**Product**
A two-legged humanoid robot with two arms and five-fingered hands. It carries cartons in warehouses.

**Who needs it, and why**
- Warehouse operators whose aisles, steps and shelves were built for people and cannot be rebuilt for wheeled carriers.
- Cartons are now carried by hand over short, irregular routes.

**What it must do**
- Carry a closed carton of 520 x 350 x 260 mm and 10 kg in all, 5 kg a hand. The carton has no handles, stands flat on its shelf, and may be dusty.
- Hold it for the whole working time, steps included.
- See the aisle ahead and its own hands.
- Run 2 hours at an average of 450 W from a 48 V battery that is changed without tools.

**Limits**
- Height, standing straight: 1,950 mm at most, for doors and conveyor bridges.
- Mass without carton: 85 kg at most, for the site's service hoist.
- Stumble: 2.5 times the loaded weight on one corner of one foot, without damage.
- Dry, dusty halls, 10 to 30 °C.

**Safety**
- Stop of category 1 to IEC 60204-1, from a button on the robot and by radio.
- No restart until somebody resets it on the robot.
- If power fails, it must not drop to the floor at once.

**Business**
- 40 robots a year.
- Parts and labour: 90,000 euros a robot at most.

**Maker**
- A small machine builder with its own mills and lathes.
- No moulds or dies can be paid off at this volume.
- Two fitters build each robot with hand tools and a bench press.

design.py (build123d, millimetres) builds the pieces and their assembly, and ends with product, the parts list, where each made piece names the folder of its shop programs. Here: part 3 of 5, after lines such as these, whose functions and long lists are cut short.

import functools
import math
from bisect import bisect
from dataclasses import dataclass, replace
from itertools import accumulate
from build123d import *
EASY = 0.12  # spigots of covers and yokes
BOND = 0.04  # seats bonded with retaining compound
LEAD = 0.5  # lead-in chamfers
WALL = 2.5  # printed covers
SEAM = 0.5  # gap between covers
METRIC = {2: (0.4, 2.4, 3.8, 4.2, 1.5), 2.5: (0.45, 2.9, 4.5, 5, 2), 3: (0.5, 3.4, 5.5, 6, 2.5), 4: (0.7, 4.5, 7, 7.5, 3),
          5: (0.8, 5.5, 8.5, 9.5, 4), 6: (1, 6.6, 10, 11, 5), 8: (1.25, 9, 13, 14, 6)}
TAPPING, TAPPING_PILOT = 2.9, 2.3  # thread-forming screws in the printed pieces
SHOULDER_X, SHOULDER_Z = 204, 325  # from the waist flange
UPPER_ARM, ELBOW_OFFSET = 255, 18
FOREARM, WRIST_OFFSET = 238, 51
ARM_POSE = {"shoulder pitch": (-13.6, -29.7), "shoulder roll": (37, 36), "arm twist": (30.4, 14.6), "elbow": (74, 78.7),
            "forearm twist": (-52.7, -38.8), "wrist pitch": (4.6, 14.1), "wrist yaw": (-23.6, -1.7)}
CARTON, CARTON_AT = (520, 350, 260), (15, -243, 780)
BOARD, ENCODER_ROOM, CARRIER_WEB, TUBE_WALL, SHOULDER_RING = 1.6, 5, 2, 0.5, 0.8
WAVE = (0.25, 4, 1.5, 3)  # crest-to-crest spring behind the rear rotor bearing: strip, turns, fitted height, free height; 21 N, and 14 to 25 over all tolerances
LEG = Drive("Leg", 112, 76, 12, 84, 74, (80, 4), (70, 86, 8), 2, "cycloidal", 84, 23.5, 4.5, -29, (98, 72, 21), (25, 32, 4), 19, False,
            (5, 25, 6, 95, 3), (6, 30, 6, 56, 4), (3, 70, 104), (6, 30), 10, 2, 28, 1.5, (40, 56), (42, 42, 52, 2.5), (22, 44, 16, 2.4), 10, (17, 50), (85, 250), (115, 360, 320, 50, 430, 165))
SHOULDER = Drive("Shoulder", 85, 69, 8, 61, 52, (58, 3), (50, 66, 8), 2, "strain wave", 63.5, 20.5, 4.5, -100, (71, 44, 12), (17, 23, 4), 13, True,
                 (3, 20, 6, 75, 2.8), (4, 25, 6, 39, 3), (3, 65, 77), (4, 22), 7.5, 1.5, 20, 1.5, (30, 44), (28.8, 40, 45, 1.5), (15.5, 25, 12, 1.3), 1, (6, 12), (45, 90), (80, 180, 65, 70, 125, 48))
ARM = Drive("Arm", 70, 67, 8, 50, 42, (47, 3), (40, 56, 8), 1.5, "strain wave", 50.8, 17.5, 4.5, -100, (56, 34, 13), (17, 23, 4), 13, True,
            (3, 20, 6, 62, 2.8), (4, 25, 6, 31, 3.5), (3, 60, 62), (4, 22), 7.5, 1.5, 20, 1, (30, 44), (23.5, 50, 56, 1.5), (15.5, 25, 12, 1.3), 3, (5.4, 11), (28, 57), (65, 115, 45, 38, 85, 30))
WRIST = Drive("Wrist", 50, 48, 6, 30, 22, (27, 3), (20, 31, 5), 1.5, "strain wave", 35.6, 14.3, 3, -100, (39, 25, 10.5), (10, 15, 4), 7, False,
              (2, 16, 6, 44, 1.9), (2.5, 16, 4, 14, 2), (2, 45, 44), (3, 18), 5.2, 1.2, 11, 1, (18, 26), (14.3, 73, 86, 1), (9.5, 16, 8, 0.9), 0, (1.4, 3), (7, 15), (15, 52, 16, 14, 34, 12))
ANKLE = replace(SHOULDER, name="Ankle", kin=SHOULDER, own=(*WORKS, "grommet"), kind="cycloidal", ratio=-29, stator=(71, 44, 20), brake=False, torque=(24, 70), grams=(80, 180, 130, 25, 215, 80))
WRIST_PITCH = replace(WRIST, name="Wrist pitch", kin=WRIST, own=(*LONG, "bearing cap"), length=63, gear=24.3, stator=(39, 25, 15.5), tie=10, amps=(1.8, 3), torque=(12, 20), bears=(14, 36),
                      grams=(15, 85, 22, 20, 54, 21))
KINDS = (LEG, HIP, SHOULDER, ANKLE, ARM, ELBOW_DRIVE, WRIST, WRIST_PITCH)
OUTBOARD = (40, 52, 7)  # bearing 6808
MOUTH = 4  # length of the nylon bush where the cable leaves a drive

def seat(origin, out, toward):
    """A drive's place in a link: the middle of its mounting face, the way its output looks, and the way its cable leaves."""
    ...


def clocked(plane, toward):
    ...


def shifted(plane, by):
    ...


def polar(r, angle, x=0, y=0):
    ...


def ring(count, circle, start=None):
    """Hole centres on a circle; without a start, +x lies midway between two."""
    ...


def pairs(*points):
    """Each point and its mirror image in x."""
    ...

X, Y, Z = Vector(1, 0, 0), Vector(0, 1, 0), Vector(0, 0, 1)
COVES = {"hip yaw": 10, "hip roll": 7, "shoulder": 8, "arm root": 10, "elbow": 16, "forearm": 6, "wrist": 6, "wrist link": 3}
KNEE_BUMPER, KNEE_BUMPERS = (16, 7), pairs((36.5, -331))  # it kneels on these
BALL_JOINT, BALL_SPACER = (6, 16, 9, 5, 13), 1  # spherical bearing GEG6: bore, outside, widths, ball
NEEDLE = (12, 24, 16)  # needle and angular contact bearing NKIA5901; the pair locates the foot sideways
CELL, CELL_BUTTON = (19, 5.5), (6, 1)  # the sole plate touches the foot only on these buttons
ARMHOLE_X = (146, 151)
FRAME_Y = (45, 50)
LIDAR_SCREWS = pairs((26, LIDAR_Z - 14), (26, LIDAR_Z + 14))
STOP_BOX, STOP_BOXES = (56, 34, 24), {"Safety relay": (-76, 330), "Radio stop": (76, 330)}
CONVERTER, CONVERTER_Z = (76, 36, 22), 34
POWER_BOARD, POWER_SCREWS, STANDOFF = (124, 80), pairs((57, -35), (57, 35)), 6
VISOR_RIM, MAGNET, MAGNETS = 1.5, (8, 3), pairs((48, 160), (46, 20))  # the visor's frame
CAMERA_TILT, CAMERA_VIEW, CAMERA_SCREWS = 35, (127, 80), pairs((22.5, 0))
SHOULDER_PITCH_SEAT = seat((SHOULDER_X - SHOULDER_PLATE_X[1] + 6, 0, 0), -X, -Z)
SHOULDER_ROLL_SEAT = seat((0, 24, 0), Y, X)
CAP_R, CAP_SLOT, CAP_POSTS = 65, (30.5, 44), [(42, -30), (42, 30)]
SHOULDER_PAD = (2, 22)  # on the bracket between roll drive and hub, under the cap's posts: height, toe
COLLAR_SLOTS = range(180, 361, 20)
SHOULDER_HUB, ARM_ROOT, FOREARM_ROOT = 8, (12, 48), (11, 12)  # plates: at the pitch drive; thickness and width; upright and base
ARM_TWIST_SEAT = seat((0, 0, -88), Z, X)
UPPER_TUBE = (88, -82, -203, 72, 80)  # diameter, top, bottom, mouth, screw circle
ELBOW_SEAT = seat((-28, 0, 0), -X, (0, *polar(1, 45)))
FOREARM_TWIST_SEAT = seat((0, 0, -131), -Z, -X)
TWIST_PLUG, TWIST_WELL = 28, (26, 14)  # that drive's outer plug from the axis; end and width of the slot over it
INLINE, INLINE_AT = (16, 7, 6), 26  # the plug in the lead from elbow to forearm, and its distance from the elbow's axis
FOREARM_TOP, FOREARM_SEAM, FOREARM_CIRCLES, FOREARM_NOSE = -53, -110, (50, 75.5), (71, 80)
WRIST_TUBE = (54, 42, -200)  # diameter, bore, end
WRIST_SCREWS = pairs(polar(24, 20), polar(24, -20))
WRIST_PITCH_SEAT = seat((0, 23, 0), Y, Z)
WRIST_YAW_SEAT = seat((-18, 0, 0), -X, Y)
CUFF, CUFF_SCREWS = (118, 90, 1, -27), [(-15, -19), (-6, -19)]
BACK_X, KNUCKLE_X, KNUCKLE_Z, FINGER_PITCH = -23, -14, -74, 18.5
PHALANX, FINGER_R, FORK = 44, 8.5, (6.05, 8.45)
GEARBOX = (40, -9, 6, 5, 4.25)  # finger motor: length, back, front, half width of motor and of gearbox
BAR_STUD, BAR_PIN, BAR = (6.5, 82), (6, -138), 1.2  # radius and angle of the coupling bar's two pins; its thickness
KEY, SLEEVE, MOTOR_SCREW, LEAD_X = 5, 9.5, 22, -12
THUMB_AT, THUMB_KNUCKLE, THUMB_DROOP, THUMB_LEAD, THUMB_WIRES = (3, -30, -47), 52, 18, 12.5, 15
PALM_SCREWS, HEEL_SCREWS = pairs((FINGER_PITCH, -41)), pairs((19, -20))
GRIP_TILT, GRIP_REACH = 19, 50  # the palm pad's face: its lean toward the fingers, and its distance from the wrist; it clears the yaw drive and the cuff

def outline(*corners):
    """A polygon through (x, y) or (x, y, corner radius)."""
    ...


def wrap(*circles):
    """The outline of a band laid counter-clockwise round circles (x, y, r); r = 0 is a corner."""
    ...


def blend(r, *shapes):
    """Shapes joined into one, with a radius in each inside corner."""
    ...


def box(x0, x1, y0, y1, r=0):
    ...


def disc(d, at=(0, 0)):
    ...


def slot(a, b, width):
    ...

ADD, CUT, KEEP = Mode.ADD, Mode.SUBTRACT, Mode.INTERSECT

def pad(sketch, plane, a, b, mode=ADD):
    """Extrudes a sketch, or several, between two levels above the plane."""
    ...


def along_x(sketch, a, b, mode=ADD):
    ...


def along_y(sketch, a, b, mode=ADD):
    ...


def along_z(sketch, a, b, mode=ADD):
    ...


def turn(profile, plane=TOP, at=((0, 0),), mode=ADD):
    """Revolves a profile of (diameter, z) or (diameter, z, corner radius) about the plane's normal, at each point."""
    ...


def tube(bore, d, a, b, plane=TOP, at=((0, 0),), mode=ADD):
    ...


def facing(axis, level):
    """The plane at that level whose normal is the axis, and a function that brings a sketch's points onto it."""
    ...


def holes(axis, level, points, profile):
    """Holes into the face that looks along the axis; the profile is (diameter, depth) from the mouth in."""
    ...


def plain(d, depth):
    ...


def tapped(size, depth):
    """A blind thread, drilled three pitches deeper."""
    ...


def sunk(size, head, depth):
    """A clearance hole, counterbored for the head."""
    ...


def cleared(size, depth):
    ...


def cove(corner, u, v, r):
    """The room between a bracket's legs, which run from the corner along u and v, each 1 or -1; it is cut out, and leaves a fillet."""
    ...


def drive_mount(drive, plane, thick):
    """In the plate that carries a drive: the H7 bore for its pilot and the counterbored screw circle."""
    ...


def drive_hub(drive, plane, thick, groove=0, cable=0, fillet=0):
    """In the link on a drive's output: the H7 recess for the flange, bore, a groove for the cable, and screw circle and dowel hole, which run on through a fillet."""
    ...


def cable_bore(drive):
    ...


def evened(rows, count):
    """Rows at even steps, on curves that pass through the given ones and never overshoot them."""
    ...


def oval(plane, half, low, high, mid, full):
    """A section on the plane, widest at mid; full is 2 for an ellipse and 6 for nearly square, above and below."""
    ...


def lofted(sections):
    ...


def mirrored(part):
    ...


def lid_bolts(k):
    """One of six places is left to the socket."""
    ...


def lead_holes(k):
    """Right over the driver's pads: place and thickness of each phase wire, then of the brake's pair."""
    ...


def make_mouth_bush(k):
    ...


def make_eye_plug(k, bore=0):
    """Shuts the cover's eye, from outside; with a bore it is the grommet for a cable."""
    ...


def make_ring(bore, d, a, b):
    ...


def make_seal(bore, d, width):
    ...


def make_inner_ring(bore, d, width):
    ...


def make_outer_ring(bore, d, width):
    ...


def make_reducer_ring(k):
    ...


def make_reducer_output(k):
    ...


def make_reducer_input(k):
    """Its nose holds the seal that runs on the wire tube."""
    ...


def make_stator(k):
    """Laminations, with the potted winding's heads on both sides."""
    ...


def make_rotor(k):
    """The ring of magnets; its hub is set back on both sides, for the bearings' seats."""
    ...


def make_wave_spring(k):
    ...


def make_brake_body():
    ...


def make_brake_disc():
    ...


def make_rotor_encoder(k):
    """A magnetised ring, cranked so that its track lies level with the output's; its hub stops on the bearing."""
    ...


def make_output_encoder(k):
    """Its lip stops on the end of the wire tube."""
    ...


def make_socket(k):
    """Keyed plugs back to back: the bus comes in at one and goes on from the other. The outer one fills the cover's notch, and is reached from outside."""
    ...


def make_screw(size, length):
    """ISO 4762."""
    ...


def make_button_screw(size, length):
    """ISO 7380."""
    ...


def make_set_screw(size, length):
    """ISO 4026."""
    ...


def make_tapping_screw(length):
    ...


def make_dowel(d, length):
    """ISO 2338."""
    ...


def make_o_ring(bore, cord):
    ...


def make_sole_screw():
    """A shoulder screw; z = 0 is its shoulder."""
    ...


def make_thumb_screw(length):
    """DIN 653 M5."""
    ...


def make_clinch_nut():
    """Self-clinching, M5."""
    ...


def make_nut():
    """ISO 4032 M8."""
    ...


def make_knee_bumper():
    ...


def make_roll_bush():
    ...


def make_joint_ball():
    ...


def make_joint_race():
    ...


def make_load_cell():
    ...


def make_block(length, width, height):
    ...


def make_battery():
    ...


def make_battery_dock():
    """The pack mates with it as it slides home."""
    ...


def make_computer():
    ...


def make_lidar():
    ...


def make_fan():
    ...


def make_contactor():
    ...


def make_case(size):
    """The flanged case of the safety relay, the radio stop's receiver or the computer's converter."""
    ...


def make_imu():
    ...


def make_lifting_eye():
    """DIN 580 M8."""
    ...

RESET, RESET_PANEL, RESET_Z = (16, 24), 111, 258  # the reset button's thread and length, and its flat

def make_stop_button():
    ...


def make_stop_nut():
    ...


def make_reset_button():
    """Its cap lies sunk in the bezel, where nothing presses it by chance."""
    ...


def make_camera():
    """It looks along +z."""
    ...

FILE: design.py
# ---------------------------------------------------------------- shoulder and upper arm

def make_shoulder_bracket():
    x, y = SHOULDER_PITCH_SEAT.origin.X - SHOULDER.face + 1, SHOULDER_ROLL_SEAT.origin.Y
    ears, inside, r, (high, toe) = [(*p, 5) for p in CAP_POSTS], x - SHOULDER_HUB, COVES["shoulder"], SHOULDER_PAD
    with BuildPart() as bracket:
        along_x(wrap((0, 0, 31), (y + 6, -31, 0), (y + 6, 31, 0)), inside, x)
        along_y(wrap((0, 0, SHOULDER.d / 2), ears[0], (inside, -31, 0), (inside, 31, 0), ears[1]), y - high - r, y + 6)
        along_z(cove((inside, y - high), -1, -1, r), -50, 50, CUT)
        along_y([disc(SHOULDER.d + 1), box(-50, toe, -50, 50)], y - high, y, CUT)
        drive_hub(SHOULDER, clocked(SHOULDER_PITCH_SEAT, -Y), SHOULDER_HUB - 1, 35, 5, r)
        drive_mount(SHOULDER, SHOULDER_ROLL_SEAT, 6)
        holes(Y, y + 6, CAP_POSTS, cleared(3, 6 + high))
    return bracket.part


def shoulder_egg(less=0):
    """A ball about the shoulder's centre that runs out toward the trunk."""
    r, end = CAP_R - less, SHOULDER_X - ARMHOLE_X[1] - 1 + less
    with BuildPart() as egg:
        with BuildSketch():
            with BuildLine():
                ball = CenterArc((0, 0), r, 90, 90)
                neck = TangentArc(ball @ 0, (end, r - 8), tangent=(1, 0))
                Polyline(neck @ 1, (end, 0), ball @ 1)
            make_face()
        revolve(axis=Axis.X)
    return egg.part


def cap_posts(a, b):
    with BuildPart() as part:
        along_y([disc(9, p) for p in CAP_POSTS], a, b)
        add(shoulder_egg(WALL / 2), mode=KEEP)
    return part.part


def make_shoulder_cap_right():
    rim, y = seat((0, 0, 0), -Z.rotate(Axis.Y, ARM_POSE["shoulder roll"][0]), Y), SHOULDER_ROLL_SEAT.origin.Y - SHOULDER_PAD[0]
    with BuildPart() as cap:
        add(shoulder_egg())
        add(shoulder_egg(WALL), mode=CUT)
        along_y(box(-90, 90, -90, 90), CAP_SLOT[0], 90, CUT)
        pad(disc(160), rim, 51, 90, CUT)
        pad(box(-13, 13, 44, 60, 5), seat((0, 0, 0), -rim.y_dir, Y), 20, 90, CUT)
        along_z(box(-30, 70, -39, 40, 8), -90, -40, CUT)  # room for the hanging arm
        add(cap_posts(-70, y))
        holes(Y, y, CAP_POSTS, plain(TAPPING_PILOT, 12))
    return cap.part


def make_shoulder_cap_left(): return mirrored(make_shoulder_cap_right())


def make_shoulder_lid():
    # Closes the ball from behind
    y = SHOULDER_ROLL_SEAT.origin.Y + 6
    with BuildPart() as lid:
        add(shoulder_egg())
        add(shoulder_egg(WALL), mode=CUT)
        along_y(box(-90, 90, -90, 90), CAP_SLOT[1], 90, KEEP)
        add(cap_posts(y, 70))
        holes(-Y, y, CAP_POSTS, [(3.4, 0), (3.4, 2), (6, 2), (6, 40)])
    return lid.part


def make_arm_root():
    y, z = SHOULDER_ROLL_SEAT.origin.Y + SHOULDER.face - 1, ARM_TWIST_SEAT.origin.Z + ARM.face - 1
    thick, half, r = ARM_ROOT[0], ARM_ROOT[1] / 2, COVES["arm root"]
    with BuildPart() as root:
        along_y(wrap((0, 0, 30), (-half, z + thick, 0), (half, z + thick, 0)), y - r, y + thick)
        along_z(blend(4, disc(58), box(-half, half, 0, y + thick)), z, z + thick)
        along_x(cove((y, z + thick), -1, 1, r), -40, 40, CUT)
        drive_hub(SHOULDER, clocked(SHOULDER_ROLL_SEAT, -Z), thick - 1, 58, 5)
        drive_hub(ARM, clocked(ARM_TWIST_SEAT, Y), thick - 1)
        along_z(slot((0, 0), (0, y + thick), 6), z, z + thick, CUT)
        along_y(slot((0, z + thick + r), (0, z), 6), y - r, y + thick, CUT)
    return root.part


def make_arm_collar():
    """Closes the gap between the shoulder's ball and the upper arm."""
    z, y = ARM_TWIST_SEAT.origin.Z + ARM.face - 1, SHOULDER_ROLL_SEAT.origin.Y + SHOULDER.face - 1
    with BuildPart() as collar:
        turn([(58.2, z), (76, z), (72, -50), (66, -50), (66, z + ARM_ROOT[0]), (58.2, z + ARM_ROOT[0])])
        Sphere(CAP_R + 1, mode=CUT)
        along_z(box(-29.1, 29.1, 0, y + 20), z, -40, CUT)
        for angle in COLLAR_SLOTS:
            along_z(slot(polar(36.5, angle), polar(40, angle), 4), z + 4, z + 19, CUT)
    return collar.part


def make_upper_arm_tube():
    d, top, bottom, mouth, circle = UPPER_TUBE
    floor = ARM_TWIST_SEAT.origin.Z
    with BuildPart() as arm:
        turn([(ARM.pilot - 4, top), (d - 10, top), (d, top - 10), (d, bottom + 1), (d - 2, bottom), (mouth + 2 * LEAD, bottom), (mouth, bottom + LEAD), (mouth, bottom + 14),
              (d - 4, bottom + 14), (d - 4, floor - 8), (mouth, floor - 8), (mouth, floor), (ARM.pilot - 4, floor)])
        drive_mount(ARM, ARM_TWIST_SEAT, top - floor)
        holes(-Z, bottom, ring(6, circle, 0), tapped(3, 9))
    return arm.part


ELBOW = Vector(0, -ELBOW_OFFSET, -UPPER_ARM)
ELBOW_CABLE, YOKE_BUSH = (24, 16), (10, 12, 10)  # where it passes the yoke, and its bush
YOKE_NECK, YOKE_ROOT = (-26, 23), 4.5  # where the lug's front and rear edges run into the flange, and their radius there


def make_elbow_yoke_right():
    """The fillet between lug and flange is hollowed for the drive."""
    d, _, z, mouth, circle = UPPER_TUBE
    x, r, (front, rear) = ELBOW_SEAT.origin.X, COVES["elbow"], YOKE_NECK
    with BuildPart() as yoke:
        along_x(blend(YOKE_ROOT, wrap((ELBOW.Y, ELBOW.Z, 35), (rear, z - 8, 0), (front, z - 8, 0)), box(-d / 2, d / 2, z - 8, z - 4)), x - 6, x + r)
        tube(d - 1, 2 * d, z - 8 - YOKE_ROOT, z, mode=CUT)
        along_y(cove((x, z - 8), 1, -1, r), -60, 60, CUT)
        turn([(0, z + 2), (mouth - EASY - 1, z + 2), (mouth - EASY, z + 1.5), (mouth - EASY, z), (d - 1, z), (d - 1, z - 8), (0, z - 8)])
        along_x(disc(ARM.d + 1, (ELBOW.Y, ELBOW.Z)), x, x + r, CUT)
        drive_mount(ARM, shifted(ELBOW_SEAT, ELBOW), 6)
        along_z([disc(30), disc(YOKE_BUSH[1], ELBOW_CABLE)], z - 8 - r, z + 2, CUT)
        holes(-Z, z - 8 - r, ring(6, circle, 0), sunk(3, 3.2 + r, 8 + r))
    return yoke.part


def make_elbow_yoke_left(): return mirrored(make_elbow_yoke_right())


# ---------------------------------------------------------------- forearm and wrist

ELBOW_GROOVE = Vector(0, ELBOW_OFFSET, FOREARM_TOP + 2.5)


def forearm_screws():
    return [(x, y + ELBOW_OFFSET) for x, y in ring(4, FOREARM_CIRCLES[0])]


def elbow_cap_screws():
    return [polar(27, math.degrees(math.atan2(ELBOW_GROOVE.Z, ELBOW_GROOVE.Y)) + a) for a in (60, 180, 300)]


def inline_seat():
    """Floor of the pocket in the forearm's root where the in-line plug lies, under the elbow's cap."""
    return clocked(ELBOW_SEAT, ELBOW_GROOVE).offset(ARM.face - 1 + FOREARM_ROOT[0] - INLINE[2])


def make_forearm_root_right():
    x, y, z = ELBOW_SEAT.origin.X - ARM.face + 1, ELBOW_OFFSET, FOREARM_TOP
    (thick, base), front, back, r = FOREARM_ROOT, y - 24, y + 16, COVES["forearm"]
    with BuildPart() as root:
        along_x(wrap((0, 0, 33), (front, z + base, 0), (back, z + base, 0)), x - thick, x + r)
        along_z(wrap((0, y, 30), (x, back, 0), (x - thick, back, 0), (x - thick, front, 0), (x, front, 0)), z, z + base)
        along_y(cove((x, z + base), 1, 1, r), -60, 60, CUT)
        drive_hub(ARM, clocked(ELBOW_SEAT, ELBOW_GROOVE), thick - 1, 42, 4)
        along_x(slot((y - 5, z + 16), (y + 1, z - 2), 7), x - thick, x + 9, CUT)
        length, width, high = INLINE
        pad(box(INLINE_AT - length / 2 - 1, INLINE_AT + length / 2 + 1, -width / 2 - 0.1, width / 2 + 0.1, 2.2), inline_seat(), 0, high, CUT)
        holes(Z, z + base, forearm_screws(), sunk(4, 4.2, base))
        holes(-X, x - thick, elbow_cap_screws(), tapped(2.5, 7))
    return root.part


def make_forearm_root_left(): return mirrored(make_forearm_root_right())


def make_elbow_cap():
    with BuildPart() as cap:
        turn([(0, 9), (18, 9, 2), (22, 7), (58, 7, 6), (69, 2, 2), (69, 0), (46, 0), (44, 4), (0, 5)])
        holes(Z, 9, ring(3, 54), sunk(2.5, 5, 9))
    return cap.part


def make_forearm_housing():
    top, seam, nose, (bore, d) = FOREARM_TOP, FOREARM_SEAM, FOREARM_TWIST_SEAT.origin.Z, FOREARM_NOSE
    with BuildPart() as housing:
        turn([(40, top), (70, top), (80, top - 10, 30), (86, top - 37, 120), (86, seam + LEAD), (85, seam), (d, seam), (d, nose), (bore + 0.6, nose), (bore, nose + 0.3),
              (bore, seam + 4), (d, seam + 4), (d, top - 32), (bore, top - 32), (bore, top - 10), (40, top - 10)])
        along_z(slot((0, 0), (-TWIST_WELL[0], 0), TWIST_WELL[1]), top - 10, top, CUT)
        holes(Z, top, ring(4, FOREARM_CIRCLES[0]), plain(4, 10))
        holes(-Z, nose, ring(6, FOREARM_CIRCLES[1], 0), tapped(2.5, 8))
    return housing.part


def make_forearm_ring():
    nose = FOREARM_TWIST_SEAT.origin.Z
    with BuildPart() as plate:
        tube(ARM.pilot - 4, FOREARM_NOSE[1], nose - 6, nose)
        drive_mount(ARM, FOREARM_TWIST_SEAT, 6)
        holes(-Z, nose - 6, ring(6, FOREARM_CIRCLES[1], 0), cleared(2.5, 6))
    return plate.part


SLEEVE_SEAT = -160

def make_wrist_tube():
    d, bore, end = WRIST_TUBE
    top = FOREARM_TWIST_SEAT.origin.Z - ARM.face + 1
    with BuildPart() as stem:
        turn([(10, top), (d + 4, top), (d + 4, SLEEVE_SEAT), (d, SLEEVE_SEAT), (d, end + LEAD), (d - 1, end), (bore + 1, end), (bore, end + LEAD), (bore, top - 9), (10, top - 9)])
        drive_hub(ARM, FOREARM_TWIST_SEAT, 8)
        holes(-Z, end, WRIST_SCREWS, tapped(3, 9))
    return stem.part


def make_forearm_sleeve():
    top, bore, z = FOREARM_SEAM - 1, WRIST_TUBE[0] + 0.2, SLEEVE_SEAT
    with BuildPart() as sleeve:
        turn([(81.5, top), (86, top), (86, top - 32, 40), (69, z - 12, 3), (bore, z - 12), (bore, z), (68, z), (81.5, top - 30)])
    return sleeve.part


def make_wrist_yoke():
    """About the wrist's first axis."""
    (d, bore, end), y = WRIST_TUBE, WRIST_PITCH_SEAT.origin.Y
    z, r = end + FOREARM, COVES["wrist"]
    with BuildPart() as yoke:
        along_z(blend(3, disc(d), box(-22, 22, 0, y + 4)), z - 5, z)
        along_y(wrap((0, 0, WRIST.d / 2), (22, z - 5, 0), (-22, z - 5, 0)), y - r, y + 4)
        along_x(cove((y, z - 5), -1, -1, r), -30, 30, CUT)
        drive_mount(WRIST, WRIST_PITCH_SEAT, 4)
        along_z(slot((0, 0), (0, -d), 10), z - 5, z, CUT)
        holes(-Z, z - 5, WRIST_SCREWS, cleared(3, 5))
    return yoke.part


WRIST_GROOVE = Vector(1, 0, -1)
WRIST_ROOT = -20  # the link's two legs are joined up to here, inside the cuff


def make_wrist_link():
    x, y, low = WRIST_YAW_SEAT.origin.X, WRIST_PITCH_SEAT.origin.Y + WRIST.face - 1, -WRIST_OFFSET - 5
    r = COVES["wrist link"]
    with BuildPart() as link:
        along_y(wrap((0, 0, 14), (x - 4, -18, 0), (x - 4, low, 0), (x + 4, low, 0)), y, y + 6)
        along_x(wrap((0, -WRIST_OFFSET, WRIST.d / 2), (y, low, 0), (y, WRIST_ROOT, 0)), x - 4, x + r)
        along_z(cove((x, y), 1, -1, r), -WRIST_OFFSET - WRIST.d, 0, CUT)
        drive_hub(WRIST, clocked(WRIST_PITCH_SEAT, WRIST_GROOVE), 5, 22, 3)
        drive_mount(WRIST, shifted(WRIST_YAW_SEAT, (0, 0, -WRIST_OFFSET)), 4)
        holes(Y, y + 6, CUFF_SCREWS, plain(2.5, 6))
    return link.part


def make_wrist_cuff():
    d, bore, top, low = CUFF
    y = WRIST_PITCH_SEAT.origin.Y + WRIST.face + 5
    with BuildPart() as cuff:
        turn([(bore, top, 3), (d, top, 10.5), (d, low, 12), (0, low), (0, low + 3), (bore, low + 3)])
        along_z(box(-31, 31, -28, y, 2), low, top, CUT)
        along_z(box(14, 33, 20, 41, 4), low, top, CUT)
        tube(0, WRIST.d + 1.5, -WRIST_PITCH.length - 2, 0, WRIST_PITCH_SEAT, mode=CUT)
        along_z(box(-20, -1, y, bore / 2 + 1), low + 1, -14)
        holes(-Y, y, CUFF_SCREWS, [(2.9, 0), (2.9, 3), (5, 3), (5, 40)])
        holes(-Z, low, ring(12, 80, 15)[5:] + ring(12, 80, 15)[:1], plain(6, 3))
    return cuff.part


# ---------------------------------------------------------------- hand

def finger_y(k):
    return (k - 1.5) * FINGER_PITCH


def finger_seat(k):
    """x along the finger, y toward the palm, z along the knuckle's axis."""
    return seat((KNUCKLE_X, finger_y(k), KNUCKLE_Z), -Y, -Z)


THUMB_SEAT = seat(THUMB_AT, Z, -Y)


def thumb_knuckle(side):
    """In the thumb's base; it leans toward the fingers."""
    along = Vector(polar(1, THUMB_DROOP)[0], 0, side * polar(1, THUMB_DROOP)[1])
    return seat(Vector(THUMB_KNUCKLE, 0, side * 13), Y * -side, along)


def motor_pocket(plane, reach):
    length, back, front, half, _ = GEARBOX
    pad(box(-length - 0.1, 0, min(back - 0.1, reach), max(front + 0.1, reach)), plane, -half - 0.1, half + 0.1, CUT)


def motor_screws():
    return [(finger_y(k), KNUCKLE_Z + MOTOR_SCREW) for k in range(4)]


def make_back_plate():
    with BuildPart() as plate:
        along_x(wrap((0, 0, 17), (-29, -34, 7), (-31, -59, 5), (31, -59, 5), (29, -34, 7)), BACK_X - 3, BACK_X)
        along_x(disc(30), BACK_X - 6, BACK_X - 3)
        drive_hub(WRIST, clocked(WRIST_YAW_SEAT, -Z), 5, 18, 3)
        along_x([slot((0, -23), (0, -31), 6), slot((0, -40), (0, -58), 3)], BACK_X - 3, BACK_X, CUT)
        along_x([slot((y, -47), (y, -62), 3) for y in (-FINGER_PITCH, FINGER_PITCH)], BACK_X - 3, BACK_X - 2, CUT)
        holes(-X, BACK_X - 3, motor_screws(), cleared(2, 3))
        holes(-X, BACK_X - 3, PALM_SCREWS, cleared(3, 3))
        holes(-X, BACK_X - 3, HEEL_SCREWS, plain(2.5, 3))
    return plate.part


def make_heel_cap():
    x = BACK_X - 3
    with BuildPart() as cap:
        along_x(wrap((0, 0, 18.5), (-24, -26, 7), (24, -26, 7)), x - 9, x)
        fillet(cap.faces().sort_by(Axis.X)[0].edges(), 6)
        along_x([wrap((0, 0, 15.5), (0, -25, 4))], x - 6, x, CUT)
        holes(-X, x - 9, HEEL_SCREWS, sunk(2.5, 6, 9))
    return cap.part


# The palm: z, half width, how far it stands out from the back plate
PALM = [(-32, 35, 32), (-38, 38, 37), (-50, 39, 38), (-58, 39, 36), (-64, 38, 30)]
HAND_BOARD, HAND_BOARD_Z = (21, 18, 10), -43  # the controller's pocket in the heel
PALM_X, PALM_PAD = 9, (48, 44, 5)  # the flat, and the rubber pad
HEEL_Y, HEEL_Z, GRIP_Z = 7, (-62, -28, -10), -32  # the heel's middle; its bottom, the top of its foot, and the top of its hood; the pad's middle
GRIP_SCREWS, INSERT, GRIP_SEAT = pairs((16, -37), (16, -57)), (4, 6), 6  # from the heel's middle, into brass inserts in the palm; nylon under their heads
HEEL_SPIGOT = (20, -60, -55, 3)  # width, bottom, top, height


def heel_spigot(y, more=0):
    width, low, high, _ = HEEL_SPIGOT
    return box(y - width / 2 - more, y + width / 2 + more, low - more, high + more, 2)


def palm_inserts():
    return [(y + HEEL_Y, z) for y, z in GRIP_SCREWS]


def make_palm_right():
    with BuildPart() as part:
        add(lofted([oval(seat((BACK_X, 0, z), Z, -Y), half, -14, thick, 4, (4.5, 6)) for z, half, thick in evened(PALM, 8)]))
        along_x(box(-50, 50, -80, 0), BACK_X, PALM_X, KEEP)
        for k in range(4):
            motor_pocket(finger_seat(k), -12)
        along_z(box(-7, 20, -50, THUMB_AT[1] + FINGER_R + 1.5), THUMB_AT[2] - FORK[1] - SEAM, THUMB_AT[2] + FORK[1] + SEAM, CUT)
        motor_pocket(THUMB_SEAT, 20)
        along_x(heel_spigot(HEEL_Y, 0.15), PALM_X - HEEL_SPIGOT[3] - SEAM, PALM_X, CUT)
        holes(X, PALM_X, palm_inserts(), [(INSERT[0], 0), INSERT, (3.4, INSERT[1]), (3.4, INSERT[1] + 2)])
        holes(-X, BACK_X, PALM_SCREWS, plain(TAPPING_PILOT, 11))
        along_z([slot((BACK_X, 0), (0, 0), 6), box(-1, PALM_X + 2, HEEL_Y - HAND_BOARD[0] / 2, HEEL_Y + HAND_BOARD[0] / 2, 1)], -30, -40, CUT)
        along_z([slot((BACK_X, finger_y(k)), (LEAD_X, finger_y(k)), 2.5) for k in range(4)], -30, -36, CUT)
        along_x(slot((HEEL_Y, THUMB_AT[2]), (THUMB_WIRES, THUMB_AT[2]), 4), 1, PALM_X, CUT)  # for the thumb motor's wires
    return part.part


def make_palm_left(): return mirrored(make_palm_right())


def grip_x(z, under=0):
    """The palm pad's face at that level, or so far under it."""
    cos, sin = polar(1, GRIP_TILT)
    return (GRIP_REACH - under + z * sin) / cos


def make_palm_heel():
    """Brings the pad out past the yaw drive, whose tail lies under its hood. A spigot and four screws hold it on the palm's flat, and the controller lies in its foot.."""
    (low, step, top), half, hood = HEEL_Z, PALM_PAD[0] / 2 + 1, WRIST_YAW_SEAT.origin.X + WRIST.length + 2
    face, (width, high, deep) = lambda z: (grip_x(z, PALM_PAD[2]), z), HAND_BOARD
    with BuildPart() as heel:
        along_y(outline((PALM_X, low), face(low), face(top), (hood, top, 2), (hood, step, 2), (PALM_X, step)), -half, half)
        along_x(heel_spigot(0), PALM_X - HEEL_SPIGOT[3], PALM_X)
        chamfer(heel.faces().sort_by(Axis.X)[0].edges(), LEAD)
        along_x(box(-width / 2, width / 2, HAND_BOARD_Z - high / 2, HAND_BOARD_Z + high / 2, 1), PALM_X, PALM_X + deep, CUT)
        holes(X, GRIP_REACH, GRIP_SCREWS, sunk(3, GRIP_REACH - PALM_X - GRIP_SEAT, GRIP_REACH - PALM_X))
    return heel.part


def make_finger_motor():
    """A worm gear motor with its encoder; the coupling bar hangs on its stud."""
    length, back, front, half, nose = GEARBOX
    with BuildPart() as case:
        along_z([disc(2 * FINGER_R), box(-12, 0, -5, 5)], -nose, nose)
        along_z(box(-length, -10, back, front), -half, half)
        holes(Z, nose, [(0, 0)], plain(SLEEVE + 0.1, 2 * nose))
        tube(0, 2, nose, FORK[0] - 0.2, at=[polar(*BAR_STUD)])
        holes(-Y, back, [(-MOTOR_SCREW, 0)], plain(2, 5))
    return case.part


TONGUE = (0.2 - FORK[0], GEARBOX[4])  # what lies between the cheeks, beside the coupling bar


def keyway():
    return box(-KEY / 2, KEY / 2, -KEY / 2, KEY / 2)


def make_finger_output():
    with BuildPart() as sleeve:
        tube(0, SLEEVE, *TONGUE)
        along_z(keyway(), *TONGUE, CUT)
    return sleeve.part


def make_key():
    """DIN 6880."""
    with BuildPart() as key:
        along_z(keyway(), -8.4, 8.4)
    return key.part


def cheeks(sketch):
    for s in (-1, 1):
        along_z(sketch, s * FORK[0], s * FORK[1])


def make_inner_phalanx():
    with BuildPart() as phalanx:
        cheeks(wrap((0, 0, FINGER_R), (PHALANX, 0, 8)))
        along_z(box(12, 33, 5.5, 8), -FORK[0], FORK[0])
        along_z([keyway(), disc(3.1, (PHALANX, 0))], -FORK[1], FORK[1], CUT)
    return phalanx.part


PAD, PAD_SEAT = (22, 10, 1.5), seat((31, 8, 0), Y, X)


def fingertip(start):
    """From start to the rounded tip, with a flat for the pad."""
    rows = [(start, 8.2, -7.5, 8), (20, 8, -6.5, 8.4), (32, 7.6, -4.5, 8.4), (37, 6.8, -2, 8.4), (40, 5.4, 1.5, 8.4), (41.5, 3, 5, 8.3)]
    with BuildPart() as tip:
        add(lofted([oval(seat((x, 0, 0), -X, Z), half, low, high, (low + high) / 2, (4, 3)) for x, half, low, high in evened(rows, 10)]))
        pad(box(-40, 40, -20, 20), PAD_SEAT, 0, 5, CUT)
    return tip.part


def make_outer_phalanx():
    with BuildPart() as phalanx:
        add(fingertip(9))
        along_z(wrap((0, 0, 8), (11, 0, 5.5)), *TONGUE)
        along_z([disc(3.2), disc(2.1, polar(*BAR_PIN))], *TONGUE, CUT)
    return phalanx.part


def bar_length():
    return math.dist(polar(*BAR_STUD), polar(*BAR_PIN, PHALANX))


def make_coupling_bar():
    length = bar_length()
    with BuildPart() as bar:
        along_z(blend(2, disc(4.8), box(0, length, -1.3, 1.3), disc(4.8, (length, 0))), 0, BAR)
        holes(Z, BAR, [(0, 0), (length, 0)], plain(2.1, BAR))
    return bar.part


def rubber_pad(length, width, thick):
    with BuildPart() as part:
        along_z(box(-length / 2, length / 2, -width / 2, width / 2, 4), 0, thick)
    return part.part


def make_finger_pad(): return rubber_pad(*PAD)


def make_palm_pad():
    """The heel's upper screws come out through it."""
    cos, sin = polar(1, GRIP_TILT)
    with BuildPart() as part:
        add(rubber_pad(*PALM_PAD))
        holes(Z, PALM_PAD[2], [(y, (z - GRIP_Z + PALM_PAD[2] / 2 * sin) / cos) for y, z in GRIP_SCREWS[:2]], plain(8, PALM_PAD[2]))
    return part.part


def thumb_base(side):
    """Forks over the swing motor and holds the one that bends the thumb."""
    knuckle = thumb_knuckle(side)
    with BuildPart() as base:
        cheeks(wrap((0, 0, FINGER_R), (14, 0, 7.5)))
        rows = [(-43, 8.4, -11.5, 8.5), (-30, 9, -12, 9), (-18, 8.8, -11.6, 8.6), (-10, 8.4, -11, 8)]
        add(lofted([oval(seat(knuckle.from_local_coords((x, 0, 0)), -knuckle.x_dir, knuckle.z_dir), half, low, high, -1.5, (5, 5)) for x, half, low, high in evened(rows, 6)]))
        tube(0, 2 * FINGER_R + 1, -FORK[0], FORK[0], mode=CUT)
        motor_pocket(knuckle, 0)
        along_z(slot((THUMB_LEAD, 0), (THUMB_LEAD + 2, 0), 2.5), side * 2, -side * 14, CUT)  # for its lead
        along_z(keyway(), -FORK[1], FORK[1], CUT)
    return base.part


def make_thumb_base_right(): return thumb_base(-1)
def make_thumb_base_left(): return thumb_base(1)


def make_thumb_tip():
    with BuildPart() as tip:
        add(fingertip(10))
        cheeks(wrap((0, 0, 8), (11, 0.5, 4)))
        along_z(keyway(), -FORK[1], FORK[1], CUT)
    return tip.part


def make_carton():
    width, depth, height = CARTON
    with BuildPart() as carton:
        along_z(box(-width / 2, width / 2, -depth / 2, depth / 2), 0, height)
        along_z(box(4 - width / 2, width / 2 - 4, 4 - depth / 2, depth / 2 - 4), 4, height - 4, CUT)
        along_z(box(-width / 2 + 4, width / 2 - 4, -1, 1), height - 4, height, CUT)
        along_z(box(4 - width / 2, 16 - width / 2, 12 - depth / 2, depth / 2 - 30), height - 4, height, CUT)  # the flaps stop short of this end
    return carton.part


# ---------------------------------------------------------------- the list of pieces

def drive_pieces(*parts):
    return [k.piece(part) for k in KINDS for part in parts if k.owner(part) is k]


BLACK, DARK, WHITE, BRIGHT, STEEL = "#1b1c1e paint", "#35373b paint", "#ececee paint", "aluminium", "steel"
HARD, MILD, SHAFT, NYLON = "aluminium 7075-T6", "aluminium 6061-T6", "alloy steel 42CrMo4", "PA12"
ANODISED = "#232427 anodised"
MADE = {
    (HARD, ANODISED): ["Pelvis plate", "Hip yaw bracket", "Hip roll bracket", "Thigh drive plate", "Thigh bearing plate", "Shin knee plate", "Shin side plate", "Upper crank",
                       "Lower crank", "Upper link", "Lower link", "Foot clevis", "Shoulder bracket", "Arm root", "Elbow yoke right", "Elbow yoke left", "Forearm root right",
                       "Forearm root left", "Forearm ring", "Wrist link", "Neck yoke", "Head carrier",
                       *drive_pieces("bearing cap", "housing", "flange"), "Sole plate"],
    (MILD, ANODISED): ["Waist column", "Thigh spool", "Thigh bar", "Thigh block", "Thigh web", "Shin spacer", "Shin front plate", "Foot plate", "Upper arm tube", "Forearm housing",
                       "Trunk base", "Frame front", "Frame rear", "Leg journal cover", *drive_pieces("cover")],
    (MILD, BRIGHT): ["Ankle block", "Wrist tube", "Battery tray", "Board shelf", "Shoulder plate", "Neck plate",
                     *drive_pieces("carrier")],
    (HARD, BRIGHT): ["Wrist yoke"],
    (MILD, WHITE): ["Back plate"],
    (SHAFT, "blackened steel"): ["Ankle cross", "Heel axle", *drive_pieces("shaft")],
    ("stainless steel 304", "stainless steel"): ["Coupling bar", *drive_pieces("wire tube", "outer shim", "inner shim")],
    ("FR4", "green"): ["Power board", *drive_pieces("driver")],
    (NYLON, WHITE): ["Chest shell", "Back shell", "Battery hatch", "Shoulder cap right", "Shoulder cap left", "Shoulder lid", "Knee cover"],
    ("ABS", "#ececee plastic"): ["Knee ring"],
    (NYLON, BLACK): ["Pelvis cover right", "Pelvis cover left", "Thigh cover right", "Thigh cover left", "Hub cap", "Armhole bezel right", "Armhole bezel left", "Arm collar", "Elbow cap", "Forearm sleeve",
                     "Wrist cuff", "Camera bracket", "Visor frame"],
    (NYLON, DARK): ["Collar", "Head shell", "Foot shell"],
    (NYLON, "#4a4c66 paint"): ["Palm right", "Palm left", "Heel cap", "Thumb base right", "Thumb base left", "Thumb tip", "Palm heel"],
    (NYLON, "#c9cbd4 paint"): ["Inner phalanx", "Outer phalanx"],
    (NYLON, "#6fb7c9 paint"): ["Lidar bezel"],
    ("PC", "#08080a plastic"): ["Visor"],
    ("rubber", "black rubber"): ["Sole", "Finger pad", "Palm pad"],
}
BALL_SERIES = {25: 6705, 17: 6703, 10: 6700}  # by bore
SHAPES, PIECES, PLACES = {}, {}, {}
BODIES, FRAME, SEATS = {}, {}, {}
JOINTS, JOINS, COUPLES, LOOPS, DRIVES, CABLES, GROUPS = [], [], [], [], [], [], []


def buy(name, title, shape, grams=None, finish=STEEL, material=None, threads=()):
    SHAPES[name] = shape
    PIECES[name] = {"bought": title, "finish": finish} | ({"grams": grams} if grams else {}) | ({"material": material} if material else {})
    if threads:
        PIECES[name]["threads"] = [{"male": False, "d": d, "pitch": METRIC[d][0], "from": list(a), "to": list(Vector(a) + way)} for d, a, way in threads]


def buy_bearing(name, title, sizes, grams):
    title = f"{title} {sizes[0]} x {sizes[1]} x {sizes[2]}"
    buy(f"{name} inner ring", title, make_inner_ring(*sizes), 0.4 * grams)
    buy(f"{name} outer ring", title, make_outer_ring(*sizes), 0.6 * grams)


def list_pieces():
    for (material, finish), names in MADE.items():
        for name in names:
            folder = name.lower().replace(" ", "_")
            SHAPES[name] = globals()["make_" + folder]()
            PIECES[name] = {"folder": folder, "material": material, "finish": finish}
    for k in [k for k in KINDS if k.owner("stator") is k]:
        roller, ring_grams, output_grams, input_grams, stator, rotor = k.grams
        gear = f"{k.kind} reducer {-k.ratio}:1, hollow, pitch circle {k.mesh:g}, {k.d} x {k.gear:g}, " + "%g N m mean, %g peak" % (k.bears or k.torque)
        gear += ", with lip seals %g x %g x %g and %g x %g x %g" % (*k.input_seal, *k.tube_seal)
        motor = f"frameless brushless motor 48 V, {k.stator[0]} x {k.stator[2]}, {k.torque[1] / -k.ratio * (1.5 if k.kind == 'strain wave' else 1.12):.2g} N m peak, with thermistor"
        taps = [(k.mount[0], (*p, k.neck), -Z * k.thread) for p in ring(*k.mount[2:4])] + [(k.lid[0], (*p, k.neck), -Z * k.tie_thread) for p in lid_bolts(k) if k.tie]
        buy(f"{k.name} reducer ring", gear, make_reducer_ring(k), ring_grams, "blackened steel", threads=taps)
        buy(f"{k.name} reducer output", gear, make_reducer_output(k), output_grams,
            threads=[(k.output[0], (*p, k.joint), -Z * (k.joint - k.front + k.hub)) for p in ring(*k.output[2:4])])
        buy(f"{k.name} reducer input", gear, make_reducer_input(k), input_grams)
        buy(f"{k.name} stator", motor, make_stator(k), stator, "copper")
        buy(f"{k.name} rotor", motor, make_rotor(k), rotor)
        for part, sizes in (("input seal", k.input_seal), ("tube seal", k.tube_seal)):
            buy(k.piece(part), gear, make_seal(*sizes), finish="black rubber", material="rubber NBR")
        if not k.kin:
            buy_bearing(f"{k.name} output bearing", f"crossed roller bearing {k.roller[0]}{k.roller[2]:02d},", k.roller, roller)
            buy(f"{k.name} seal", f"shaft seal NBR {k.flange} x {k.seal[0]} x {k.seal[1]}", make_seal(k.flange, *k.seal), finish="black rubber", material="rubber NBR")
            buy_bearing(f"{k.name} rotor bearing", f"ball bearing {BALL_SERIES[k.ball[0]]}-2Z,", k.ball, k.ball[1] / 4)
            buy(f"{k.name} rotor encoder", f"magnetic encoder ring, 17 bit, {k.tracks[1]} mm, for the rotor", make_rotor_encoder(k), round(k.tracks[1] ** 2 / 130), "blackened steel")
            buy(f"{k.name} output encoder", f"magnetic encoder ring, 17 bit, {k.tracks[0]} mm, for the output", make_output_encoder(k), round(k.tracks[0] ** 2 / 210, 1), "blackened steel")
            buy(f"{k.name} mouth bush", f"flared nylon bush {k.tube - 2 * TUBE_WALL:g} x {k.tube} x {MOUTH}", make_mouth_bush(k), finish="white plastic", material="PA6")
            buy(f"{k.name} socket", f"keyed twin socket for 48 V and CAN, with crimp contacts, {k.socket[2]} mm wide", make_socket(k), k.socket[2] / 3, "black plastic")
            buy(f"{k.name} eye plug", f"nylon blanking plug for a hole of {k.eye}", make_eye_plug(k), finish="black plastic", material="PA6")
            spring = "crest-to-crest wave spring %g x %g, strip %g, %g turns, 21 N at %g, free height %g" % (*k.spring, *WAVE)
            buy(f"{k.name} wave spring", spring, make_wave_spring(k), material="spring steel")
            PIECES[f"{k.name} wave spring"]["flexible"] = True
            buy(f"{k.name} O-ring", f"ORING {k.stator[0] - 2 * k.cord:g}x{k.cord:g}", make_o_ring(k.stator[0] - 2 * k.cord, k.cord), finish="black rubber", material="rubber NBR")
    buy("Ankle grommet", f"nylon grommet for a hole of {ANKLE.eye}", make_eye_plug(ANKLE, 12), finish="black plastic", material="PA6")
    for d in sorted({wire for k in (LEG, SHOULDER, ARM, WRIST) for _, wire in lead_holes(k)}):
        buy(f"Lead bush {d:g}", f"nylon bush {d + 0.5:g} x {d + 1.5:g} x {CARRIER_WEB}", make_ring(d + 0.5, d + 1.5 - BOND, -CARRIER_WEB, 0), finish="white plastic", material="PA6")
    for name, (bore, d, length) in (("Yoke bush", YOKE_BUSH), ("Neck bush", (WRIST.tube - 2 * TUBE_WALL, cable_bore(WRIST), 5)), ("Cover bush", (WRIST.eye - 2, WRIST.eye, 3))):
        buy(name, f"nylon bush {bore:g} x {d:g} x {length:g}", make_ring(bore, d - BOND, 0, length), finish="white plastic", material="PA6")
    buy("Brake body", "spring-applied brake 48 V 4 W, 0.9 N m", make_brake_body(), 52, "blackened steel")
    buy("Brake disc", "spring-applied brake 48 V 4 W, 0.9 N m", make_brake_disc(), 14)
    buy_bearing("Outboard bearing", "ball bearing 6808-2RS", OUTBOARD, 33)
    buy_bearing("Needle bearing", "needle and angular contact ball bearing NKIA5901", NEEDLE, 40)
    buy("Joint ball", "spherical plain bearing GEG6 6 x 16 x 9", make_joint_ball(), 4)
    buy("Joint race", "spherical plain bearing GEG6 6 x 16 x 9", make_joint_race(), 2.6)
    buy("Knee bumper", "screw-on rubber bumper %g x %g with a moulded-in steel washer" % KNEE_BUMPER, make_knee_bumper(), 2, "black rubber", "rubber")
    buy("Ball spacer", "steel spacer 6.2 x 9 x 1", make_ring(6.2, 9, 0, BALL_SPACER))
    buy("Roll bush", "flanged bronze bush 10 x 12 x 12", make_roll_bush(), 5, "bronze", "phosphor bronze")
    # On one corner of the foot a loaded step puts 1.2 kN on a cell, and a stumble at 2.5 g 2.3 kN
    buy("Load cell", "button load cell 5 kN, safe to 7.5 kN, %g x %g, button %g x %g" % (*CELL, *CELL_BUTTON), make_load_cell(), 10)
    buy("Sole screw", "low-head shoulder screw M5, shoulder 6 x 4", make_sole_screw(), finish="blackened steel", material="steel")
    PIECES["Sole screw"]["threads"] = [{"male": True, "d": 5, "pitch": 0.8, "from": [0, 0, 0], "to": [0, 0, -7]}]
    buy("Thumb screw", "knurled thumb screw DIN 653 M5x55", make_thumb_screw(55), finish="blackened steel", material="steel")
    PIECES["Thumb screw"]["threads"] = [{"male": True, "d": 5, "pitch": 0.8, "from": [0, 0, 0], "to": [0, 0, -55]}]
    buy("Clinch nut", "CLINCH M5", make_clinch_nut())
    relay = "two-channel safety relay 12 V with a monitored input for its reset button: one contact at once, two after 3 s (stop category 1, IEC 60204-1)"
    buy("Safety relay", relay, make_case(STOP_BOX), 70, "#d9a520 plastic")
    buy("Radio stop", "two-channel receiver 12 V of a hand-held radio emergency stop; it opens when the link is lost", make_case(STOP_BOX), 60, "black plastic")
    buy("Foot amplifier", "four-channel load cell amplifier with CAN", make_block(14, 22, 6), 5, "green")
    buy("Battery", "cased lithium-ion pack 48 V 25 Ah, 13S5P, with protection board, thermistors, 100 A main fuse, 5 A auxiliary fuse, on-off button and charging socket", make_battery(), 6200, "#2a4f8f plastic")
    buy("Battery dock", "floating drawer connector 60 V 100 A, with two more poles", make_battery_dock(), 45, "black plastic")
    buy("Computer", "embedded computer 12 V 40 W with heat sink and five CAN ports", make_computer(), 750, ANODISED)
    buy("Converter", "DC-DC converter 36 to 75 V in, 12 V 100 W out, current limited, in a flanged metal case", make_case(CONVERTER), 110, BRIGHT)
    buy("Lidar", "solid-state lidar 12 V 8 W", make_lidar(), 260, "#0a0c10 plastic", threads=[(3, (x, -FRAME_Y[1], z), -Y * 8) for x, z in LIDAR_SCREWS])
    camera = "wide-angle stereo camera, %g x %g degrees, with inertial unit and microphone, 12 V 2 W over its coax" % CAMERA_VIEW
    buy("Camera", camera, make_camera(), 75, BRIGHT, threads=[(3, (*p, 0), Z * 7) for p in CAMERA_SCREWS])
    buy("Magnet", "disc magnet N42 %g x %g" % MAGNET, make_ring(0, MAGNET[0], 0, MAGNET[1]), 1.1)
    buy("Fan", "fan 12 V 1.5 W, 50 x 50 x 15", make_fan(), 25, "black plastic")
    buy("Contactor", "DC contactor 60 V 100 A with precharge, coil 12 V with its diode", make_contactor(), 90, "black plastic")
    buy("Inertial unit", "inertial measurement unit 5 V", make_imu(), 18, "#b03028 plastic")
    buy("Board spacer", "spacer 3.2 x 6 x 6, nylon", make_ring(3.2, 6, 0, STANDOFF), finish="white plastic", material="PA6")
    buy("Lifting eye", "eye bolt DIN 580 M8", make_lifting_eye(), 50)
    PIECES["Lifting eye"]["threads"] = [{"male": True, "d": 8, "pitch": 1.25, "from": [0, 0, 0], "to": [0, 0, -13]}]
    buy("Nut M8", "ISO4032 M8", make_nut())
    buy("Stop button", "emergency stop button 22 mm, two break contacts, 24 V 1 A", make_stop_button(), 40, "#c0281e plastic")
    PIECES["Stop button"]["threads"] = [{"male": True, "d": 22, "pitch": 1, "from": [0, 0, 0], "to": [0, 0, -32]}]
    buy("Stop button nut", "ring nut M22x1 of the stop button", make_stop_nut(), 3, "black plastic")
    PIECES["Stop button nut"]["threads"] = [{"male": False, "d": 22, "pitch": 1, "from": [0, 0, -3], "to": [0, 0, -8]}]
    buy("Reset button", "blue push button 16 mm, one make contact, momentary, 24 V 1 A", make_reset_button(), 10, "#2850a0 plastic")
    PIECES["Reset button"]["threads"] = [{"male": True, "d": RESET[0], "pitch": 1, "from": [0, 0, 0], "to": [0, 0, -RESET[1]]}]
    buy("Reset button nut", "ring nut M16x1 of the reset button", make_ring(RESET[0], RESET[0] + 5, -7, -3), 2, "black plastic")
    PIECES["Reset button nut"]["threads"] = [{"male": False, "d": RESET[0], "pitch": 1, "from": [0, 0, -3], "to": [0, 0, -7]}]
    buy("In-line plug", "latching wire-to-wire plug and socket, keyed, two poles of 60 V 10 A and two for CAN", make_block(*INLINE), 3, "black plastic")
    buy("Insert M3x6", "INSERT M3x6", make_ring(3, INSERT[0], -INSERT[1], 0), finish="brass")
    finger = "worm gear motor actuator 12 V with encoder, 0.8 N m, self-locking, with an overload clutch that slips at 0.9 N m"
    buy("Finger motor", finger, make_finger_motor(), 16, "blackened steel", threads=[(2, (-MOTOR_SCREW, GEARBOX[1], 0), Y * 5)])
    buy("Finger motor output", finger, make_finger_output(), 2, "brass")
    buy("Key", "key steel DIN 6880 5 x 5 x 17", make_key(), 3)
    buy("Hand controller", "six-channel motor controller 48 V to 12 V with CAN, potted", make_block(HAND_BOARD[0] - 0.2, HAND_BOARD[1] - 0.2, HAND_BOARD[2]), 8, "black plastic")
    buy("Carton", "corrugated carton 520 x 350 x 260", make_carton(), 600, "#dcbb8f paint", "card")
    PIECES["Carton"]["prop"] = True


def fastener(name):
    """Screws and pins are listed as they are first used."""
    if name not in PIECES:
        kind, size = name.rsplit(" ", 1)
        d, length = map(float, size.lstrip("M").split("x"))
        standard, shape = {"Screw": ("ISO4762", make_screw), "Button screw": ("ISO7380", make_button_screw), "Dowel": ("ISO2338", make_dowel),
                           "Set screw": ("ISO4026", make_set_screw), "Tapping screw": ("TAPPING", lambda _, length: make_tapping_screw(length))}[kind]
        buy(name, f"{standard} {size}", shape(d, length), finish="blackened steel")
    return name


# ---------------------------------------------------------------- joints, copies and order

def point(place, p=(0, 0, 0)):
    return (place * Pos(*p)).position


def heading(place, way):
    return (point(place, way) - place.position).normalized()


def listed(vector):
    return [round(v, 5) for v in vector]


def hinge(name, on, moves, at, axis, limits=None, angle=0, **more):
    """A joint at a point of the link before; its limits count from the upright stance."""
    SEATS[name] = FRAME[on] * Pos(*at)
    FRAME[moves] = SEATS[name] * Location((0, 0, 0), tuple(axis), angle)
    BODIES[moves] = []
    JOINTS.append({"name": name, "type": "hinge", "on": on, "moves": moves, "at": listed(SEATS[name].position), "axis": listed(heading(SEATS[name], axis))}
                  | ({"range": [round(v - angle, 3) for v in limits]} if limits else {}) | more)


def new_copy(piece, body, place):
    PLACES.setdefault(piece, []).append(place)
    BODIES[body].append(name := f"{piece}-{len(PLACES[piece])}")
    return name


def copies(piece):
    return [place * SHAPES[piece] for place in PLACES[piece]]


def join(a, b, how):
    JOINS.append([a, b, how])


class Stage:
    """What is put together in one place, step by step."""

    def __init__(self, name):
        self.name, self.steps = name, []

    def step(self, names, place, way, travel):
        moves = {"path": [listed(point(place, p) - place.position) for p in way]} if isinstance(way, list) else {"from": listed(heading(place, way)), "travel": travel}
        self.steps.append({"put": list(names)} | (moves if self.steps else {}))
        return names

    def put(self, piece, body, place, way=Z, travel=120):
        return self.step([new_copy(piece, body, place)], place, way, travel)[0]

    def put_unit(self, parts, place, way=Z, travel=120):
        """Parts that come as one: (piece, body)."""
        return self.step([new_copy(piece, body, place) for piece, body in parts], place, way, travel)

    def put_each(self, piece, body, place, axis, level, points, travel=None):
        """Copies that stand on the face which looks along the axis, and come from that side."""
        plane, onto = facing(axis, level)
        spots = [place * plane.location * Pos(*p) for p in onto(points)]
        return self.step([new_copy(piece, body, spot) for spot in spots], spots[0], Z, travel or 30)

    def screw(self, name, body, place, axis, level, points, travel=None):
        return self.put_each(fastener(name), body, place, axis, level, points, travel or float(name.split("x")[-1]) + 20)

    def fit(self, stage, place, way=Z, travel=120):
        GROUPS.append({"group": stage.name, "steps": stage.steps})
        self.step(["@" + stage.name], place, way, travel)


def put_bearing(stage, name, inner_body, outer_body, place, way, travel=120):
    return stage.put_unit([(f"{name} inner ring", inner_body), (f"{name} outer ring", outer_body)], place, way, travel)


def cable(d, *way, finish="black rubber"):
    """Through points (body, point); each corner is rounded to three diameters, as far as its legs allow."""
    through, last = [], len(way) - 1
    legs = [b[1] - a[1] for a, b in zip(way, way[1:])]
    wanted = [0, *[3.05 * d * math.tan(math.radians(u.get_angle(v)) / 2) for u, v in zip(legs, legs[1:])], 0]
    shares = [min(1, 0.99 * leg.length / max(a + b, 1e-6)) for leg, a, b in zip(legs, wanted, wanted[1:])]
    for k, (body, p) in enumerate(way):
        reach = wanted[k] * min(shares[max(k - 1, 0):k + 1])
        for leg, sign in [(legs[k - 1], -1)] * (k > 0) + [(legs[min(k, last - 1)], 1)] * (k < last):
            spot = p + leg.normalized() * (sign * reach)
            if not through or math.dist(through[-1][1], tuple(spot)) > 0.8:
                through.append([body, listed(spot), listed(leg.normalized())])
    CABLES.append({"d": d, "finish": finish, "through": through})


WIRES = ("#b03028 plastic", "black plastic", "#2850a0 plastic")

def twin(d, *way):
    """Two wires side by side: there and back."""
    for finish, side in zip(WIRES, (1, -1)):
        cable(d, *way, finish=finish)
        stops = CABLES[-1]["through"]
        heading = Vector(stops[0][2])
        across = heading.cross(way[2][1] - way[1][1]).normalized() if len(way) > 2 else Plane((0, 0, 0), z_dir=heading).x_dir
        for stop in stops:
            ahead = Vector(stop[2])
            across -= (heading + ahead) * (across.dot(ahead) / (1 + heading.dot(ahead)))
            stop[1], heading = listed(Vector(stop[1]) + across * (side * 0.55 * d)), ahead


def on(body, *points):
    return [(body, point(FRAME[body], p)) for p in points]
